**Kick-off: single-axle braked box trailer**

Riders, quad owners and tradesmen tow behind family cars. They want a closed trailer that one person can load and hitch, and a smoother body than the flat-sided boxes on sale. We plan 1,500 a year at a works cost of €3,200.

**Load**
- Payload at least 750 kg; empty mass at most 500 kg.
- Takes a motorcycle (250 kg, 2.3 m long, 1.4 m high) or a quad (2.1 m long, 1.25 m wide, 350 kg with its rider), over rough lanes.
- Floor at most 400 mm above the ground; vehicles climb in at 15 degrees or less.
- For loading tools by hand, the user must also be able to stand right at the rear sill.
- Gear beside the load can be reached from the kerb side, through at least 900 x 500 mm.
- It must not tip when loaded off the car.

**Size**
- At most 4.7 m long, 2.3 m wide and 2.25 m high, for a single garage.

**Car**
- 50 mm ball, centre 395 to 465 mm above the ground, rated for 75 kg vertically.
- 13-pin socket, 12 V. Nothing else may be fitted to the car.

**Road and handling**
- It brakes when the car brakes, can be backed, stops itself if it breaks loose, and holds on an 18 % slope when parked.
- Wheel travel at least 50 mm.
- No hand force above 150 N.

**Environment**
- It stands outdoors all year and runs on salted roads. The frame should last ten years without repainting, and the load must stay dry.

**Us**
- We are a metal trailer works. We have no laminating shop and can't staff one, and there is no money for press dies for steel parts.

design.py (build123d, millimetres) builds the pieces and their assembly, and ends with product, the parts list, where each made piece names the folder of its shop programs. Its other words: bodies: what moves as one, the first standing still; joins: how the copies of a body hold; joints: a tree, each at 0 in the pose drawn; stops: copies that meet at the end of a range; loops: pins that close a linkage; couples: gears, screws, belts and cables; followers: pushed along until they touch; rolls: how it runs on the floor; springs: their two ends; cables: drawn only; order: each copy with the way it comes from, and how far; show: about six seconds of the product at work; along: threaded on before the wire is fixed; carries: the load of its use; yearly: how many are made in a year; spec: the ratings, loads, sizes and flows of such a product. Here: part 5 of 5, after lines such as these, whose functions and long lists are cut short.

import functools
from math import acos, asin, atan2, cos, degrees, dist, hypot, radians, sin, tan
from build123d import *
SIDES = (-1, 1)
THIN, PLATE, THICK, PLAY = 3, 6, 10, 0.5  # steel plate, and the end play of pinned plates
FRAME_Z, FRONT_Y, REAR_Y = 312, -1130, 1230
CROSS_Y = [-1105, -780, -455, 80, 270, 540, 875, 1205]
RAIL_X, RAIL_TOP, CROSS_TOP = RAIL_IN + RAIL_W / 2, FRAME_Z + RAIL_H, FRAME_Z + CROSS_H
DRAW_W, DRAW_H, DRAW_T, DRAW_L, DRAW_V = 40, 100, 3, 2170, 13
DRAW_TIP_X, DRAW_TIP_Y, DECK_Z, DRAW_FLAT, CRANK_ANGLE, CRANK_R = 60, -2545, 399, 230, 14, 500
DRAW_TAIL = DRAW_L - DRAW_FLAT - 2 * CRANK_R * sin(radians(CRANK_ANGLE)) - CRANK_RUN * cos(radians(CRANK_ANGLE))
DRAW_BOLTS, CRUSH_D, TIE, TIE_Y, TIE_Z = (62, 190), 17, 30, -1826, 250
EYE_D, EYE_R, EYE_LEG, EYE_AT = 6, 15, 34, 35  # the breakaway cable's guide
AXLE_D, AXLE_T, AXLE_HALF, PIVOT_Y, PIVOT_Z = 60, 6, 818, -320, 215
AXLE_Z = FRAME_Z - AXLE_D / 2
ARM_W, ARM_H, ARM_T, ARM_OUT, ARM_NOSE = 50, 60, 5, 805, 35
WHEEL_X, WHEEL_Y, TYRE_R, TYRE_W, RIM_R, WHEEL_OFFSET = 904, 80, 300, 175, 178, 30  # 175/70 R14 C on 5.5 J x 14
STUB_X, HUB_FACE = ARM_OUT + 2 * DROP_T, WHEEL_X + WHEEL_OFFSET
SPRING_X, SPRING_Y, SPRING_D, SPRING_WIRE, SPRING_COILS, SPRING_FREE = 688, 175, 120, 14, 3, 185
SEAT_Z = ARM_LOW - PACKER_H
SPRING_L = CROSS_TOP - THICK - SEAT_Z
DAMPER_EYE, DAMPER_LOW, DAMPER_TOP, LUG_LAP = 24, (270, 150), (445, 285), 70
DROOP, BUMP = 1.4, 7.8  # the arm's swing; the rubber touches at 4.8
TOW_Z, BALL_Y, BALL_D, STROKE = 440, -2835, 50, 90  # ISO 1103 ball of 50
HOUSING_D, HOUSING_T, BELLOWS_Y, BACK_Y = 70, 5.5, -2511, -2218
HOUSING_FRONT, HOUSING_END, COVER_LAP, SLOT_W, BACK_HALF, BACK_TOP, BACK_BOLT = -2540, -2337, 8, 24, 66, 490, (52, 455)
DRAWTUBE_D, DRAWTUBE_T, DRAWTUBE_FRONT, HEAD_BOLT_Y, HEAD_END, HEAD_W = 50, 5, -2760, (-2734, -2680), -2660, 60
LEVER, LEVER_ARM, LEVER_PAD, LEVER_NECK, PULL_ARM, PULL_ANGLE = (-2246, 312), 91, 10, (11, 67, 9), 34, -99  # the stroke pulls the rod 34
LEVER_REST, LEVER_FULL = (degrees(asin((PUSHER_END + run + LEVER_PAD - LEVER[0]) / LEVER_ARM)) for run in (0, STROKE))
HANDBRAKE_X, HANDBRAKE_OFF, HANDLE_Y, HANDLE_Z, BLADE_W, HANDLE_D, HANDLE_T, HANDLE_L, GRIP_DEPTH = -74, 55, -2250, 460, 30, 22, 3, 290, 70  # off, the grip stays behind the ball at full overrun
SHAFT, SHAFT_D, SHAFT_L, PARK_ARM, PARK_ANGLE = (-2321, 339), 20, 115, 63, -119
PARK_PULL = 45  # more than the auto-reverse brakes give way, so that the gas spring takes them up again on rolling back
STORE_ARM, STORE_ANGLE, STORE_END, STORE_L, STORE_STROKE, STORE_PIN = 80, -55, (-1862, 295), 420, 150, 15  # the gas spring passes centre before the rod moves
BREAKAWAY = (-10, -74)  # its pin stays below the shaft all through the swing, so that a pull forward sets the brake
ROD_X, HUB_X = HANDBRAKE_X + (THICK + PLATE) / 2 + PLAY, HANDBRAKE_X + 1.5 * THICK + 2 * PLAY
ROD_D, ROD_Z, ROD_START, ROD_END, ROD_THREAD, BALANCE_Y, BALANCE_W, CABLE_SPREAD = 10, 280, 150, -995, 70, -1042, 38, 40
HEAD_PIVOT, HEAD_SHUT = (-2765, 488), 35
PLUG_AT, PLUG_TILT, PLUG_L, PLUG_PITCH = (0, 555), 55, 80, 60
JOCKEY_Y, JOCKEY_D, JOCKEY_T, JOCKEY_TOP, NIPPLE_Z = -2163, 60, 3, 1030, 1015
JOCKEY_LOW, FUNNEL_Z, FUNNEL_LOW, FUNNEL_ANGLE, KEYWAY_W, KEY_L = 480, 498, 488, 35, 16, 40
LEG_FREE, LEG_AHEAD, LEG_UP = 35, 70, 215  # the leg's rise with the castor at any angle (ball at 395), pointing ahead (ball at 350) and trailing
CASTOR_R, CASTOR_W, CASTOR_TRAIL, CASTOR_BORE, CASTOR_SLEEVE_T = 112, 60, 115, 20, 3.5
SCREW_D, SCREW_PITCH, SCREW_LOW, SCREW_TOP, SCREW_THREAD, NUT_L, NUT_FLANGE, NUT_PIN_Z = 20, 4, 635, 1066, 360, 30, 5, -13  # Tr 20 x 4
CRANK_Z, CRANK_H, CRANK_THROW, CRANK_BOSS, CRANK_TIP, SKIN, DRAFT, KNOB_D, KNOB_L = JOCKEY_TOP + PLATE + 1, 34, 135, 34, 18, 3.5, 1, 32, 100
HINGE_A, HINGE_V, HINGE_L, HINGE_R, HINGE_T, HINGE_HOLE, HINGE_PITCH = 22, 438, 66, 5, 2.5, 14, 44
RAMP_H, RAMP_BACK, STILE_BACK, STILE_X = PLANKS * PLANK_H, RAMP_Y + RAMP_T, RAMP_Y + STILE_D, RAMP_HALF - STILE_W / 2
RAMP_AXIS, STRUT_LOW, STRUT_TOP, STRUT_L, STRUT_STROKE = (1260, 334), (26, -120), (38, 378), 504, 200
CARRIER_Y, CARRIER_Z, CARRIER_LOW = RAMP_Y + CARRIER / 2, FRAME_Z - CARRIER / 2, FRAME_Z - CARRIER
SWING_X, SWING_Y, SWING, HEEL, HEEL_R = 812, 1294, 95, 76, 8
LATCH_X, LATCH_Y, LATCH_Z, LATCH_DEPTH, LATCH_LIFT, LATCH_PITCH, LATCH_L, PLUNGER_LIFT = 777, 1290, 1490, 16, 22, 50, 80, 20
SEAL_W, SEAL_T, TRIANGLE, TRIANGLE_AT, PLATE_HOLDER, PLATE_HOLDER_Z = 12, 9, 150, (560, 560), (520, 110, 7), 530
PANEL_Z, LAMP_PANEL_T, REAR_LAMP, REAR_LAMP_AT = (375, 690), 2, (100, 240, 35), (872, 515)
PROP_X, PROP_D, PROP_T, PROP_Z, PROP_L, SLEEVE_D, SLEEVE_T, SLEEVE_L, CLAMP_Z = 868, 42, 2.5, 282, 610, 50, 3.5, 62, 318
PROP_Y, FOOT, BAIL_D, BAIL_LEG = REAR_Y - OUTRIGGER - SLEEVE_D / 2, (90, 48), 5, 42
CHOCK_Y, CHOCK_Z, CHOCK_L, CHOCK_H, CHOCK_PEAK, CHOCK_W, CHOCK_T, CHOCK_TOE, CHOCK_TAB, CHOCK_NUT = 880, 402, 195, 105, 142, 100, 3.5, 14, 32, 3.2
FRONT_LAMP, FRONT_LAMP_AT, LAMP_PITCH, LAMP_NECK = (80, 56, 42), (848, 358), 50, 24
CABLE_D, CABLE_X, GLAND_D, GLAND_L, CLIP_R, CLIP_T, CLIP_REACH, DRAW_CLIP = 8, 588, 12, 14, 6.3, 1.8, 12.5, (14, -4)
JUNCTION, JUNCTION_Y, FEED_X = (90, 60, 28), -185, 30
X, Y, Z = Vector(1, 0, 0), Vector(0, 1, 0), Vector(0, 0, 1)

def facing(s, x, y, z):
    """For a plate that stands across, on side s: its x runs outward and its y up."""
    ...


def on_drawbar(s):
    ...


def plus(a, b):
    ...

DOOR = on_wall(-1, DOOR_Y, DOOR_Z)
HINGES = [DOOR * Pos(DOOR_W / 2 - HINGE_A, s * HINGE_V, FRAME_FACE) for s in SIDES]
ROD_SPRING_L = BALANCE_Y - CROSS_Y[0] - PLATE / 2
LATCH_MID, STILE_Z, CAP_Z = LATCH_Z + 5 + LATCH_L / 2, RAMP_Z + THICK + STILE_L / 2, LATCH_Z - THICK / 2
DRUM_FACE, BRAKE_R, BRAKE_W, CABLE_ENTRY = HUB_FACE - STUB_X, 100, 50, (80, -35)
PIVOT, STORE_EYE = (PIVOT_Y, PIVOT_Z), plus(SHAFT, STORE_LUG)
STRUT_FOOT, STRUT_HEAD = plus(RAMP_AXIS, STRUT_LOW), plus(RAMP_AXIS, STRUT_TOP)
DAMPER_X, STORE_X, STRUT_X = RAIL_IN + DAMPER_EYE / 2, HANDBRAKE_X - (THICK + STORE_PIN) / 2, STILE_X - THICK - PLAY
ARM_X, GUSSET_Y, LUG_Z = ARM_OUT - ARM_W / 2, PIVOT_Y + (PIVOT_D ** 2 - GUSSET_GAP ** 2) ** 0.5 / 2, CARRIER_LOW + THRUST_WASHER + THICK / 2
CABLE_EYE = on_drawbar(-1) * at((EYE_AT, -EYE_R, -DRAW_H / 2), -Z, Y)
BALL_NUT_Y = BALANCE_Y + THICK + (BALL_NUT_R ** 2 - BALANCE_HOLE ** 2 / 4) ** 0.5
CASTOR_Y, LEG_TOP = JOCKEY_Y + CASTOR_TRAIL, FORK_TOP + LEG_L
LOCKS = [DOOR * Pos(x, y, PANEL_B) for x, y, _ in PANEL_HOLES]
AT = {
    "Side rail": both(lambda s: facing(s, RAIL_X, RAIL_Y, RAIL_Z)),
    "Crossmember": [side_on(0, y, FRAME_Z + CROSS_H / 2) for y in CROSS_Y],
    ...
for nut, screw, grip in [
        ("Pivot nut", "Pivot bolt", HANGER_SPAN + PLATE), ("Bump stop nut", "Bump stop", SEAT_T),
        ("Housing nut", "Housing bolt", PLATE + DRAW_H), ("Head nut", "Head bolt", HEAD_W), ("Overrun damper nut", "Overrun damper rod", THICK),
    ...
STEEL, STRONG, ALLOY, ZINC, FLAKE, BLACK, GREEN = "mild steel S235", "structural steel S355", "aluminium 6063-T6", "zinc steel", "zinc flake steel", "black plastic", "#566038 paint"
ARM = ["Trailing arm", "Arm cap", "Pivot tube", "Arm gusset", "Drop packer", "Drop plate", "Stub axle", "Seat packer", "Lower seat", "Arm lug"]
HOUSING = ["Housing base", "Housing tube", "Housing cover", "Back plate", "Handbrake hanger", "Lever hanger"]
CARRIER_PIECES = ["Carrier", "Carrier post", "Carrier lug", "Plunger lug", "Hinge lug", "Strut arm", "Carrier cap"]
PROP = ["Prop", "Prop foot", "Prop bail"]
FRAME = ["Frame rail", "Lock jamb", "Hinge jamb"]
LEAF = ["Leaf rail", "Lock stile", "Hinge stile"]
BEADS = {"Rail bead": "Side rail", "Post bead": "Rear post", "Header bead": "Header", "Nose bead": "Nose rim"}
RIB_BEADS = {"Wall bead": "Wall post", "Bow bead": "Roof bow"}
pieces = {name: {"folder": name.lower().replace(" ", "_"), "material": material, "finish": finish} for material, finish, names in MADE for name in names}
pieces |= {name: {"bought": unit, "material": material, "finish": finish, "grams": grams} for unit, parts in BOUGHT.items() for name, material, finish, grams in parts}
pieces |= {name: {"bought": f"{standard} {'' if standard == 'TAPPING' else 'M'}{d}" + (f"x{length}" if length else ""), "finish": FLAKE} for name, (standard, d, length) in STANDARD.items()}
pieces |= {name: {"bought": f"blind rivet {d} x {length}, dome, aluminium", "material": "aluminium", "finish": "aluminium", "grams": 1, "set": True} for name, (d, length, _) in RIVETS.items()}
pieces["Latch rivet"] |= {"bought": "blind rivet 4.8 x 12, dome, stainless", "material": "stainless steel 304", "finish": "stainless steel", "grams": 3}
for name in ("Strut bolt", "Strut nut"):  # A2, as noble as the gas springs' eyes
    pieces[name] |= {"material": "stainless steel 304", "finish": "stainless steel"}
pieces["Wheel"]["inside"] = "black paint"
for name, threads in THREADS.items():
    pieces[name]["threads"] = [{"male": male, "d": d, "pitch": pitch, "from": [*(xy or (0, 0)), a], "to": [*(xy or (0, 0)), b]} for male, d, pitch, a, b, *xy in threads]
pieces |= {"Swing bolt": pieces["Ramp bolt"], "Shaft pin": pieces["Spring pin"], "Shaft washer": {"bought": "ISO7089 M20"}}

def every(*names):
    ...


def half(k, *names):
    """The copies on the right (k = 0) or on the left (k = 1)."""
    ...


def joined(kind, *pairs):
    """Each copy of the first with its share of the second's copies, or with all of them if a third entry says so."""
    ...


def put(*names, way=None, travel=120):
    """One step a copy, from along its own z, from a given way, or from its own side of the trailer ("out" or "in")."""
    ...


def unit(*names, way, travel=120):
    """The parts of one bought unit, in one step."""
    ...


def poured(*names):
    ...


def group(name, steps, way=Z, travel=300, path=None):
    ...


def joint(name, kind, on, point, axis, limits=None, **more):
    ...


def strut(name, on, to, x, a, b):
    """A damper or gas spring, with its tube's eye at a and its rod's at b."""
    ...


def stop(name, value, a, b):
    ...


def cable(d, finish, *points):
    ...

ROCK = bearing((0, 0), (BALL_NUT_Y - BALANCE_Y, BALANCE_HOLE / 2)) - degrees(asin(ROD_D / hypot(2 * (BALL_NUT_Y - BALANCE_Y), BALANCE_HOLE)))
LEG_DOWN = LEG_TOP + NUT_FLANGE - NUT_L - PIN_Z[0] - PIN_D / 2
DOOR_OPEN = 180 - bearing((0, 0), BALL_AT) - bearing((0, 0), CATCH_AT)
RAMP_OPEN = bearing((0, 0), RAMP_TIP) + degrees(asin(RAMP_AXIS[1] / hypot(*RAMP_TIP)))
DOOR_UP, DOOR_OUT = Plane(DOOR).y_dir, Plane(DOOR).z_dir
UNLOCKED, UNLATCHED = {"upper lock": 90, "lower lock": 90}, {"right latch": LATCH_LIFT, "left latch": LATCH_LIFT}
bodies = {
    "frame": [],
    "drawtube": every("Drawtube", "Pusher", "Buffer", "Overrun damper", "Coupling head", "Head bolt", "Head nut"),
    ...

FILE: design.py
joints = [
    joint("handbrake", "hinge", "frame", (HANDBRAKE_X, *SHAFT), X, (0, HANDBRAKE_OFF), holds_by=["Handbrake strut rod-1", "Strut pin-2"]),
    joint("drawtube", "slide", "frame", (0, HOUSING_FRONT, TOW_Z), Y, (0, STROKE), after={"handbrake": HANDBRAKE_OFF}),
    joint("coupling handle", "hinge", "drawtube", (0, *HEAD_PIVOT), -X, (0, HEAD_SHUT), holds_by=["Coupling handle-1", "Coupling head-1"]),
    joint("brake lever", "hinge", "frame", (0, *LEVER), -X, (-1, LEVER_FULL - LEVER_REST + 1)),
    joint("brake rod", "slide", "frame", (ROD_X, CROSS_Y[0], ROD_Z), Y, (-1, PARK_PULL + 1)),
    joint("balance bar", "ball", "brake rod", (ROD_X, BALL_NUT_Y, ROD_Z), Y, (-ROCK, ROCK)),
    joint("crank", "hinge", "frame", (0, JOCKEY_Y, JOCKEY_TOP), Z, (-360 * LEG_UP / SCREW_PITCH, 360 * LEG_DOWN / SCREW_PITCH)),
    joint("knob", "hinge", "crank", (CRANK_THROW, JOCKEY_Y, CRANK_Z + CRANK_H), Z),
    # The castor on the ground, and above that the key, keeps the leg from turning with the screw; a swivel's rise of one pitch a turn is left out
    joint("jockey leg", "turn-slide", "frame", (0, JOCKEY_Y, JOCKEY_LOW), -Z, range={"slide": [-LEG_UP, LEG_DOWN], "turn": [-180, 180]}),
    joint("castor", "hinge", "jockey leg", (0, CASTOR_Y, CASTOR_R), X),
    joint("side door", "hinge", "frame", (HINGES[0] * Pos(0, 0, HINGE_R)).position, DOOR_UP, (0, DOOR_OPEN), after=UNLOCKED, holds_by="hand"),
    *[joint(name, "hinge", "side door", lock.position, DOOR_OUT, (0, 90)) for name, lock in zip(UNLOCKED, LOCKS)],
    joint("carrier", "hinge", "frame", (SWING_X, SWING_Y, LUG_Z), -Z, (0, SWING), after={"plunger": PLUNGER_LIFT, "right latch": LATCH_LIFT}),
    # Springs inside the plunger and the latches shoot their bolts; the turn into the hold-back notch is left out
    joint("plunger", "slide", "carrier", (-SWING_X, SWING_Y, LUG_Z), Z, (0, PLUNGER_LIFT)),
    # The gas springs carry most of the ramp's weight: about 30 N lifts its edge
    joint("ramp", "hinge", "carrier", (0, *RAMP_AXIS), -X, (0, RAMP_OPEN), after=UNLATCHED, holds_by="hand")]
loops = []
stops = [stop("handbrake", 0, "Handbrake lever-1", "Upright-1"), stop("handbrake", HANDBRAKE_OFF, "Handbrake lever-1", "Housing base-1"),
         stop("drawtube", 0, "Buffer-1", "Guide bush-1"), stop("drawtube", STROKE, "Drawtube-1", "Upright-1"),
         stop("jockey leg.slide", -LEG_UP, "Leg key-1", "Jockey tube-1"), stop("jockey leg.slide", LEG_DOWN, "Lift nut-1", "Spring pin-1"),
         *[stop(f"balance bar.{way}", s * ROCK, "Balance bar-1", "Brake rod-1") for way in ("tilt", "lean") for s in SIDES],
         stop("side door", DOOR_OPEN, "Door catch-1", "Door holder-1"), stop("ramp", 0, "Ramp stop-1", "Carrier post-1"),
         stop("carrier", 0, "Carrier-1", "Carrier stop-1"), stop("carrier", SWING, "Carrier lug-1", "Outrigger-2")]
springs = [{"copy": "Rod spring-1", "from": ["frame", [ROD_X, BALANCE_Y - ROD_SPRING_L, ROD_Z]], "to": ["balance bar", [ROD_X, BALANCE_Y, ROD_Z]]},
           {"copy": "Bellows-1", "from": ["frame", [0, BELLOWS_Y, TOW_Z]], "to": ["drawtube", [0, HEAD_END + 1, TOW_Z]]}]  # the bellows only folds; the damper pushes the drawtube out
strut("handbrake strut", "frame", "handbrake", STORE_X, STORE_END, STORE_EYE)

for k, (s, side) in enumerate(zip(SIDES, ("right", "left"))):
    arm, prop, clamp = f"{side} arm", f"{side} prop", f"{side} clamp"
    bodies |= {
        arm: half(k, *ARM, "Pivot bush", "Bump stop", "Bump stop nut", "Wheel brake", "Brake bolt", "Hub bearing", "Hub nut") + [f"{name}-{k + 3}" for name in ("Spring cup", "Damper bolt", "Damper nut")],
        f"{side} wheel": half(k, "Brake drum", "Hub cap", "Wheel", "Tyre", "Centre cap", "Wheel bolt"),
        f"{side} damper": half(k, "Damper"), f"{side} damper rod": half(k, "Damper rod"), f"{side} strut": half(k, "Ramp strut"), f"{side} strut rod": half(k, "Ramp strut rod"),
        f"{side} latch": half(k, "Latch bolt"), prop: half(k, *PROP), clamp: half(k, "Clamp screw")}
    joints += [joint(arm, "hinge", "frame", (s * ARM_OUT, *PIVOT), X, (-DROOP, BUMP)),
               joint(f"{side} wheel", "hinge", arm, (s * WHEEL_X, WHEEL_Y, TYRE_R), X),
               joint(f"{side} latch", "slide", "ramp", (s * LATCH_X, LATCH_Y, LATCH_MID), Z, (0, LATCH_LIFT)),
               joint(clamp, "screw", "frame", (s * PROP_X, PROP_Y, CLAMP_Z), -Y, (0, 8.5 * 360), pitch=1.75, comes_out=True),
               # Let down, the prop is turned half round, and the screw's tip enters a hole; only its slide is given
               joint(prop, "slide", "frame", (s * PROP_X, PROP_Y, CLAMP_Z), -Z, (0, PROP_Z - THIN), after={clamp: 360}, holds_by=half(k, "Clamp screw", "Prop"))]
    # The nuts clamp steel sleeves in the damper's rubber bushes; its eyes are drawn as plain hinges
    strut(f"{side} damper", arm, "frame", s * DAMPER_X, DAMPER_LOW, DAMPER_TOP)
    strut(f"{side} strut", "ramp", "carrier", s * STRUT_X, STRUT_HEAD, STRUT_FOOT)
    stops += [stop(arm, -DROOP, *half(k, "Damper", "Damper rod")), stop(arm, BUMP, *half(k, "Bump stop", "Bump post")), stop(prop, 0, *half(k, "Prop foot", "Prop sleeve")), stop(clamp, 0, *half(k, "Clamp screw", "Prop"))]
    springs.append({"copy": f"Coil spring-{k + 1}", "from": [arm, [s * SPRING_X, SPRING_Y, SEAT_Z]], "to": ["frame", [s * SPRING_X, SPRING_Y, SEAT_Z + SPRING_L]]})

# MAG welds on steel, TIG on aluminium. The latch eye, the pivot eye and the carrier's brackets are tacked with the rear door in its place.
# A lamp guard is welded along both sides of its straight lap on the rear post; the heel under the bend stays open
joins = joined("weld", ("Crossmember", "Side rail", all), ("Nose rim", "Side rail"), ("Nose plate", "Nose rim"), ("Nose plate", "Crossmember-1"), ("Drawbar arm", "Nose rim"),
               ("Nose beam", "Nose plate"), ("Nose beam", "Drawbar arm"), ("Crush tube", "Drawbar arm"), ("Corner plate", "Side rail"), ("Cable eye", "Drawbar arm-1"),
               *[("Drawbar arm", f"Crossmember-{k}") for k in (1, 2, 3)], ("Drawbar tie", "Drawbar arm"), ("Tie lug", "Drawbar tie"), ("Upright", "Drawbar arm"),
               *zip(every("Cable bracket"), ("Crossmember-1", "Crossmember-2", "Nose rim")), ("Axle tube", "Side rail"), ("Hanger", "Axle tube"),
               *[("Axle saddle", name) for name in ("Axle tube", "Side rail", "Crossmember-3")], *[("Upper seat", name) for name in ("Side rail", "Crossmember-4", "Crossmember-5", "Bump post")],
               *[(f"Spring cup-{k}", f"Upper seat-{k}") for k in (1, 2)], ("Rail lug", "Side rail"),
               ("Rear post", "Side rail"), ("Header", "Rear post"), ("Outrigger", "Side rail"), ("Outrigger", "Crossmember-8"), ("Lamp guard", "Rear post"), ("Lamp guard", "Outrigger"),
               ("Lamp panel", "Lamp guard"), ("Lamp panel", "Rear post"), ("Lamp bracket", "Side rail"), ("Prop sleeve", "Outrigger"), ("Weld nut", "Prop sleeve"),
               ("Sleeve gusset", "Prop sleeve"), ("Sleeve gusset", "Outrigger"),
               ("Latch eye", "Rear post-1"), ("Pivot eye", "Rear post-2"), ("Carrier stop", "Outrigger-1"), ("Carrier bracket", "Outrigger"),
               *[("Trailing arm", name) for name in ("Arm cap", "Pivot tube", "Arm gusset", "Drop packer", "Seat packer")], ("Arm gusset", "Pivot tube"), ("Drop plate", "Drop packer"),
               ("Lower seat", "Seat packer"), ("Arm lug", "Lower seat"), ("Stub axle", "Drop plate"), *[(f"Spring cup-{k + 2}", f"Lower seat-{k}") for k in (1, 2)],
               *[("Housing base", name) for name in HOUSING[1:]], ("Housing cover", "Housing tube"), ("Housing cover", "Back plate"),
               ("Pusher", "Drawtube"), ("Handbrake tube", "Handbrake lever"), ("Handbrake shaft", "Handbrake lever"), ("Rod hook", "Brake rod"),
               ("Jockey flange", "Jockey tube"), ("Jockey cap", "Jockey tube"), ("Leg key", "Jockey leg"), ("Fork crown", "Jockey leg"), ("Fork bar", "Fork crown"), ("Fork bar", "Fork arm", all),
               *[("Carrier", name) for name in CARRIER_PIECES[1:-1]], ("Carrier cap", "Carrier post"), ("Plunger guide", "Plunger lug"), ("Ramp plank", "Ramp stile", all),
               *[("Ramp stile", name) for name in ("Stile foot", "Strut tab", "Ramp handle")], ("Hinge tab", "Stile foot"), ("Hasp", "Ramp stile-1"), ("Ramp stop", "Ramp stile-2"), ("Prop foot", "Prop"), ("Prop bail", "Prop"))
# The plug is held in its holder by its bayonet ring
joins += joined("press", ("Pivot bush", "Pivot tube"), ("Guide bush", "Housing tube"), ("Hub cap", "Brake drum"), ("Handbrake grip", "Handbrake tube"), ("Spring pin", "Lift screw"),
                ("Buffer", "Drawtube"), ("Shaft pin", "Handbrake shaft"), ("Hinge bush", "Hinge tab"),
                ("Crank pin", "Lift screw"), ("Nut pin", "Lift nut"), ("Nut pin", "Jockey leg"), ("Tube plug", "Lamp guard"), ("Plug", "Plug holder"))
# Blind rivets, upset by their mandrels
joins += joined("stake", ("Trim rivet", "Nose trim"), ("Trim rivet", "Nose rim"), ("Frame rivet", "Hinge"), ("Frame rivet", "Shell"), ("Leaf rivet", "Hinge leaf"), ("Leaf rivet", "Hinge stile"),
                ("Holder rivet", "Door holder"), ("Holder rivet", "Shell"), ("Latch rivet", "Latch guide"), ("Latch rivet", "Ramp stile"),
                *[pair for rivet, clip, under in zip(every("Clip rivet", "Drawbar rivet"), every("Cable clip"), 2 * every("Crossmember")[1:7] + every("Drawbar arm")) for pair in ((rivet, clip), (rivet, under))])
joins += joined("clamp", ("Grab handle", "Jockey tube"))
# Polyurethane adhesive. It also seals the floor's edges and every hole in the shell, and screws in tapped holes have thread locker; neither is listed
joins += joined("glue", *[(bead, name) for bead, under in (BEADS | RIB_BEADS).items() for name in (under, "Shell")], ("Sill cap", "Sill"), ("Door catch", "Leaf rail-1"),
                ("Sill bead", "Sill"), *[("Frame bead", name) for name in (*FRAME, "Drip strip")],
                *[("Shell", name) for name in ("Sill bead", "Frame bead", "Chock holder", "Side reflector-2", "Side reflector-3", "Side reflector-4")],
                *[("Door panel", name) for name in (*LEAF, "Side reflector-1")], *[("Door seal", name) for name in FRAME], ("Type plate", "Drawbar arm-1"), ("Ramp seal", "Rear post"),
                ("Front floor", "Crossmember-4"), ("Rear floor", "Crossmember-4"), ("Wheel board", "Front floor"), ("Wheel board", "Rear floor"),
                *[(tape, name) for tape, fitting in (("Triangle tape", "Triangle"), ("Holder tape", "Plate holder")) for name in (fitting, "Ramp plank-2")])

# Each weldment is coated before anything is fitted to it
order = [
    *put("Crossmember-1", "Side rail", way="out"), *put(*every("Crossmember")[1:], "Upper seat", way=Z), *put("Bump post", "Spring cup-1", "Spring cup-2", "Rail lug", "Axle saddle", way=-Z),
    *put("Axle tube", travel=2 * AXLE_HALF), *put("Hanger", way=-Z), *put("Nose rim", way=-Y), *put("Nose plate", way=Z), *put("Nose beam", way=-Z),
    *put("Drawbar arm", "Crush tube", "Cable eye", "Outrigger", "Carrier bracket", "Lamp bracket", way=-Z, travel=250), *put("Drawbar tie", way=Y), *put("Cable bracket", way=-Z),
    *put("Tie lug", "Upright", "Rear post", "Header", way=Z), *put("Lamp guard", way="out"), *put("Corner plate", "Lamp panel", "Latch eye", "Pivot eye", "Carrier stop", way=Y), *put("Prop sleeve", "Weld nut", way=-Y),
    *put("Sleeve gusset", way=Z), *put("Cable clip", "Clip rivet", "Drawbar rivet", travel=20)]
for k, s in enumerate(SIDES):
    arm_steps = [*put(*half(k, "Trailing arm", "Arm cap")), *put(*half(k, "Pivot tube"), way="in"), *put(*half(k, "Arm gusset"), way=Y), *put(*half(k, "Drop packer", "Drop plate", "Stub axle"), way="out"),
                 *put(*half(k, "Seat packer", "Lower seat", "Arm lug"), way=-Z), *put(f"Spring cup-{k + 3}", *half(k, "Pivot bush", "Bump stop", "Bump stop nut")),
                 *put(*half(k, "Pivot sleeve"), travel=320), *put(*half(k, "Coil spring"), travel=190)]
    order += [*group(f"arm {k + 1}", arm_steps, path=[-90 * Z, 400 * s * X]), *put(*half(k, "Pivot bolt"), travel=360), *put(*half(k, "Pivot nut")),
              *unit(*half(k, "Damper", "Damper rod"), way=-Z), *put(*[f"{name}-{k + j}" for name in ("Damper bolt", "Damper nut") for j in (1, 3)], travel=60),
              *put(*half(k, "Wheel brake", "Brake bolt"), travel=150), *unit(*half(k, "Hub bearing", "Brake drum"), way=s * X), *put(*half(k, "Hub nut", "Hub cap"))]
order += [
    *group("brake rod", put("Rod hook", "Brake rod", way=Y), -Y, 1600), *put("Rod spring", "Balance bar", "Ball nut", "Balance nut", way=Y),

    *group("overrun unit", [
        *put("Housing base", "Housing tube", "Housing cover", way=Z), *put("Back plate", way=Y), *put("Handbrake hanger", "Lever hanger", way=-Z), *put("Guide bush", travel=180),
        *[step for k in (0, 1) for step in unit(*half(k, "Bush nipple", "Nipple cap"), way=Z)],
        *group("drawtube", put("Drawtube", "Pusher", way=Y) + put("Buffer", travel=450), Y, 560), *put("Bellows", travel=270),
        *group("overrun lever", put("Overrun lever", "Lever sleeve"), Y, 150), *put("Lever bolt"),
        *group("handbrake", put("Handbrake lever", "Handbrake shaft", "Handbrake tube", "Handbrake grip"), -X, 130), *put("Shaft washer", "Shaft pin", travel=35)], path=[-3 * Y, 300 * Z]),
    *put("Back bolt", "Back nut", "Peg screw", "Handbrake peg", travel=32), *put("Housing bolt", "Housing nut", travel=130),
    *unit(*every("Overrun damper", "Overrun damper rod"), way=-Y, travel=600), *unit(*every("Coupling head", "Coupling handle"), way=-Y), *put("Head bolt", "Head nut", "Overrun damper nut", travel=90),
    {"put": every("Handbrake strut", "Handbrake strut rod"), "path": [[0, -40, 0], [0, 0, -150]]}, *put("Strut pin", travel=30),
    *group("jockey wheel", [
        *put("Jockey tube"), *put("Jockey flange", "Jockey cap"), *put("Grab handle", travel=200), *put("Grab bolt", "Grab nut", "Grease nipple", travel=40),
        *group("jockey leg", [
            *put("Fork crown", "Jockey leg", "Leg key"), *put("Fork arm", way=-Z), *put("Fork bar"),
            *group("lift screw", [*put("Lift screw"), *put("Lift nut", way=-Z, travel=160), *put("Spring pin-1", "Thrust collar-1", "Spring pin-2", "Thrust bearing")], Z, 160),
            *put("Nut pin", travel=20)], -Z, 700), *put("Thrust collar-2"),
        *group("crank", [*put("Crank"), *unit(*every("Knob spindle", "Knob"), way=Z), *put("Knob nut")], Z, 60), *put("Crank pin"),
        *group("castor", [*unit(*every("Castor rim", "Castor tyre"), way=X), *put("Castor sleeve")], Y, 200), *put("Castor bolt", "Castor nut")], path=[15 * Y, 650 * Z]),
    *put("Jockey bolt", "Jockey nut", "Plug holder", "Holder screw", travel=40), *put("Plug", travel=24), *put("Type plate"),
    *put("Front floor"), *put("Rear floor", way=Y, travel=1300), *put("Floor screw", "Lashing ring", "Ring bolt", "Ring spacer", "Ring washer", "Ring nut", "Junction box", *every("Lamp screw")[4:], travel=70),
    *put("Wheel board", way=Z),
    *group("shell", [*put("Shell"), *poured(*RIB_BEADS), *put("Wall post", way="in"), *put("Roof bow", way=-Z, travel=1800)], Z, 1800), *poured(*BEADS), *put("Skirt screw"),
    *put("Nose trim", way=-Y, travel=80), *put("Trim rivet"), *poured("Sill bead", "Frame bead"), *[{"put": half(k, "Sill"), "path": [[s * THIN, 0, 0], [0, 0, 120]]} for k, s in enumerate(SIDES)],
    *put("Sill cap", way=Z), *put("Chock holder", way="out"), *put(*FRAME, "Drip strip", "Door seal", way=DOOR_OUT),
    *put("Chock bolt", "Chock nut"), *[{"put": [f"Chock-{k + 1}"], "turn": {"at": list((place * Pos(CHOCK_TOE / 2, 0)).position), "axis": [0, s, 0], "angle": 5}, "from": [s * 0.3, 0, 1], "travel": 120}
                                       for k, (s, place) in enumerate(zip(SIDES, AT["Chock"]))],
    *put("Star knob", "Spacer"), *put("Mudguard", way="out", travel=250), *put("Mudguard bolt", travel=40),
    # The nuts come in through the open rear
    *[{"put": [f"Mudguard nut-{k + 1}"], "path": [list(150 * Plane(place).z_dir), [0, 1500, 0]]} for k, place in enumerate(AT["Mudguard nut"])],
    *[step for k in (0, 1) for step in unit(*half(k, "Front lamp", "Front lens"), way=-Y)], *put("Front lamp screw", "Rear lamp", *every("Lamp screw")[:4], travel=40),
    *put("Door holder", "Holder rivet", "Side reflector-2", "Side reflector-3", "Side reflector-4"),
    *group("side door", [
        *put("Door panel"), *[step for copy, a in zip(every(*LEAF), (90, 270, 0, 180)) for step in put(copy, way=-Plane(DOOR * Rot(0, 0, a)).x_dir)], *put("Side reflector-1", "Door catch"),
        *[step for k in (0, 1) for step in unit(*half(k, "Hinge", "Hinge leaf"), way=DOOR_OUT) + unit(*half(k, "Lock barrel", "Lock handle"), way=DOOR_OUT)], *put("Leaf rivet", "Lock plate", "Lock nut")], DOOR_OUT),
    *put("Frame rivet"), *put("Lock tongue", way=-DOOR_OUT), *put("Tongue screw"), *put("Ramp seal", way=Y),
    *put("Thrust washer"), *group("carrier", [*put("Carrier", "Carrier post", "Carrier cap"), *put("Hinge lug", way=Z), *put("Carrier lug", "Plunger lug", "Strut arm", way=Y),
                                              *unit(*every("Plunger guide", "Plunger"), way=Z)], path=[25 * Z, -12 * X, 200 * Y]),
    *put("Swing bolt", "Swing nut", travel=50),
    *group("ramp", [*put("Ramp plank", way=Z), *put("Ramp stile", way="out"), *put("Stile foot", "Hinge tab", "Hasp", way=-Z), *put("Ramp stop", "Ramp handle"),
                    *put("Strut tab", way=Y), *put("Hinge bush"), *unit(*every("Plate holder", "Holder tape"), way=Y),
                    *[step for k in (0, 1) for step in unit(*half(k, "Triangle", "Triangle tape"), way=Y)]], Y), *put("Ramp bolt", travel=45), *put("Ramp nut", travel=17),
    *[step for k in (0, 1) for step in unit(*half(k, "Latch guide", "Latch bolt"), way=Z) + unit(*half(k, "Ramp strut", "Ramp strut rod"), way=Y)],
    *put("Latch rivet", "Strut bolt", "Strut nut", travel=40),
    *[step for k in (0, 1) for step in group(f"prop {k + 1}", put(*half(k, "Prop", "Prop bail")) + put(*half(k, "Prop foot"), way=-Z), -Z, 700)], *put("Clamp screw", travel=40), *put("Tube plug", way=Z),
    *[step for k, s in enumerate(SIDES) for step in unit(*half(k, "Wheel", "Tyre", "Centre cap"), way=s * X, travel=250)], *put("Wheel bolt")]

# Two seven-core cables run from the plug, one inside each drawbar arm, to that side's junction box. Every lamp has a feed and an earth core; the fuses are the car's
HOOK, SNAP_HOOK = facing(1, -2, DRAW_TIP_Y - 18, 362) * Rot(0, 0, 205), [(0, 0, 90), (8, 7, 5), (48, 11, 5), (60, 0, -90), (48, -11, 175), (8, -7, 175), (0, 0, 90)]  # on the breakaway cable
PLUG_END, UNDER, OVER, GLAND_Y = AT["Plug"][0] * Pos(0, 0, PLUG_L), FRAME_Z - CLIP_R, CROSS_TOP - JUNCTION[2] / 2, JUNCTION[1] / 2 + GLAND_L
SLACK = [((-48, -2390, 455), (-0.4, -1, -0.6)), ((-105, -2452, 414), (-1, -0.4, -0.3)), ((-120, -2505, 315), (0.3, -0.6, -1))]
SLACK_ENDS = [[((-45, -2615, 210), (1, -0.4, 0)), ((25, -2650, 262), (-0.2, 0, 1)), ((-58, -2590, 306), (-0.6, 1, 0))], [((-30, -2625, 202), (1, -0.4, 0)), ((65, -2640, 255), (0, 0.2, 1))]]
IN_ARM = [(DRAW_CLIP[0], DRAW_CLIP[1] + CLIP_REACH, DRAW_T + CLIP_R - DRAW_H / 2), *[(d, 12.7, -38) for d in DRAW_BOLTS], (DRAW_L - DRAW_TAIL, 0, -85), (DRAW_L - 10, 0, -54)]
cables = [
    cable(3, "red plastic", ("handbrake", (STORE_X - 4, *plus(SHAFT, BREAKAWAY)), (0, -1, -0.3)), ("frame", (CABLE_EYE * Pos(EYE_R, 0, EYE_LEG + EYE_R - EYE_D)).position, (0, -1, 0.3)),
          ("frame", (-74, -2562, 310), Z),
          ("frame", (-64, -2554, 412), (0, 0.5, 1)), ("frame", (-48, -2510, 455), (0.5, 0.4, 1)), ("frame", (0, BELLOWS_Y + 3, TOW_Z + HOUSING_D / 2 + 3), X), ("frame", (48, -2510, 455), (0.5, -0.4, -1)),
          ("frame", (64, -2554, 412), (0, -0.5, -1)), ("frame", HOOK.position, (-1, 0, -0.5))),
    cable(5, ZINC, *[("frame", (HOOK * Pos(u, v)).position, Plane(HOOK * Rot(0, 0, a)).x_dir) for u, v, a in SNAP_HOOK]),
    cable(5, "black rubber", ("frame", (CABLE_X - FEED_X, JUNCTION_Y + GLAND_Y, OVER), Y), ("frame", (CABLE_X - 9, CROSS_Y[3], UNDER), Y), ("frame", (CABLE_X - 9, CROSS_Y[6], UNDER), Y),  # to the number plate's lamp
          ("frame", (750, PROP_Y + 20, 245), (0.4, 1, 0)), ("carrier", (760, 1320, 245), (-1, 0.5, 0)), ("carrier", (640, 1280, CARRIER_Z), -X), ("carrier", (330, 1280, CARRIER_Z), (-1, 0, 0.2)),
          ("ramp", (240, RAMP_BACK + 4, PLATE_HOLDER_Z - PLATE_HOLDER[1] / 2), Z))]
for s, side, slack_end in zip(SIDES, ("right", "left"), SLACK_ENDS):
    x, lamp = ROD_X + s * CABLE_SPREAD, (s * FRONT_LAMP_AT[0], FRONT_Y + GLAND_L, FRONT_LAMP_AT[1])
    cables += [
        # The brake cable's wire is drawn only as far as its sheath, and the shoes that it spreads stand still
        cable(3, "steel", ("balance bar", (x, BALANCE_Y, ROD_Z), Y), ("frame", (x, CROSS_Y[1], ROD_Z), Y)),
        cable(8, "black rubber", ("frame", (x, CROSS_Y[1], ROD_Z), Y), ("frame", (s * 260, PIVOT_Y, AXLE_Z - AXLE_D / 2 - 8), (s * 0.6, 1, 0)),
              (f"{side} arm", (s * (STUB_X + 23), WHEEL_Y - CABLE_ENTRY[0], TYRE_R + CABLE_ENTRY[1]), s * X)),
        cable(CABLE_D, "black rubber", ("frame", PLUG_END.position, Plane(PLUG_END).z_dir), *[("frame", *point) for point in SLACK + slack_end],
              *[("frame", (on_drawbar(s) * Pos(point)).position, Plane(on_drawbar(s)).x_dir) for point in IN_ARM],
              ("frame", (s * (CABLE_X - FEED_X), PIVOT_Y, OVER - 4), Y), ("frame", (s * (CABLE_X - FEED_X), JUNCTION_Y - GLAND_Y, OVER), Y)),
        cable(CABLE_D, "black rubber", ("frame", (s * CABLE_X, JUNCTION_Y - GLAND_Y, OVER), -Y), ("frame", (s * CABLE_X, PIVOT_Y, OVER - 4), -Y), ("frame", (s * CABLE_X, PIVOT_Y - 42, UNDER), -Y),
              *[("frame", (s * CABLE_X, y, UNDER), -Y) for y in CROSS_Y[2:0:-1]], ("frame", (s * 740, -950, UNDER - 2), (s, -1, 0)), ("frame", (s * 825, FRONT_Y + 100, UNDER), (s * 0.6, -1, 0.4)), ("frame", lamp, -Y)),
        cable(CABLE_D, "black rubber", ("frame", (s * CABLE_X, JUNCTION_Y + GLAND_Y, OVER), Y), ("frame", (s * CABLE_X, CROSS_Y[3] - 60, UNDER), Y), *[("frame", (s * CABLE_X, y, UNDER), Y) for y in CROSS_Y[3:7]],
              ("frame", (s * 790, PROP_Y - 30, UNDER - 2), s * X), ("frame", (s * 822, PROP_Y + 8, 450), Z), ("frame", (s * REAR_LAMP_AT[0], REAR_Y + LAMP_PANEL_T, REAR_LAMP_AT[1] + 60), Y))]

product = {
    "name": "Single-axle box trailer", "yearly": 1500, "pieces": pieces, "bodies": bodies, "joins": joins, "joints": joints, "stops": stops, "loops": loops, "springs": springs, "cables": cables, "order": order,
    "couples": [{"follows": "jockey leg.slide", "drive": "crank", "ratio": SCREW_PITCH / 360, "between": ["Lift nut-1", "Lift screw-1"]}],
    # The rod spring returns the brake lever through the rod and its peg
    "followers": [{"joint": "brake lever", "between": ["Overrun lever-1", "Pusher-1"], "toward": -1}, {"joint": "brake rod", "between": ["Rod hook-1", "Peg screw-1", "Handbrake peg-1"], "toward": 1}],
    "rolls": {"along": [0, -1, 0], "wheels": [["right wheel", "Tyre-1"], ["left wheel", "Tyre-2"], ["castor", "Castor tyre-1"]]},
    "show": [{"move": UNLOCKED | UNLATCHED, "seconds": 0.5}, {"move": {"side door": 110, "ramp": RAMP_OPEN}, "seconds": 1.5}, {"move": {"side door": 0, "ramp": 0}, "seconds": 1.2},
             {"move": {**dict.fromkeys(UNLOCKED | UNLATCHED, 0), "handbrake": HANDBRAKE_OFF, "coupling handle": HEAD_SHUT}, "seconds": 0.6},
             {"light": True, "seconds": 0.3}, {"move": {"roll": 800}, "seconds": 1.3}, {"move": {"drawtube": STROKE - 15}, "seconds": 0.7}],
    "carries": [{"on": every("Front floor", "Rear floor"), "newtons": 8100}],
    "spec": {"size": [2020, 4250, 2050], "grams": 475000, "volts": 12,
             "work": [{"drive": "crank", "by": "hand", "out": "jockey leg.slide", "travel": 150, "newtons": 750}]}}
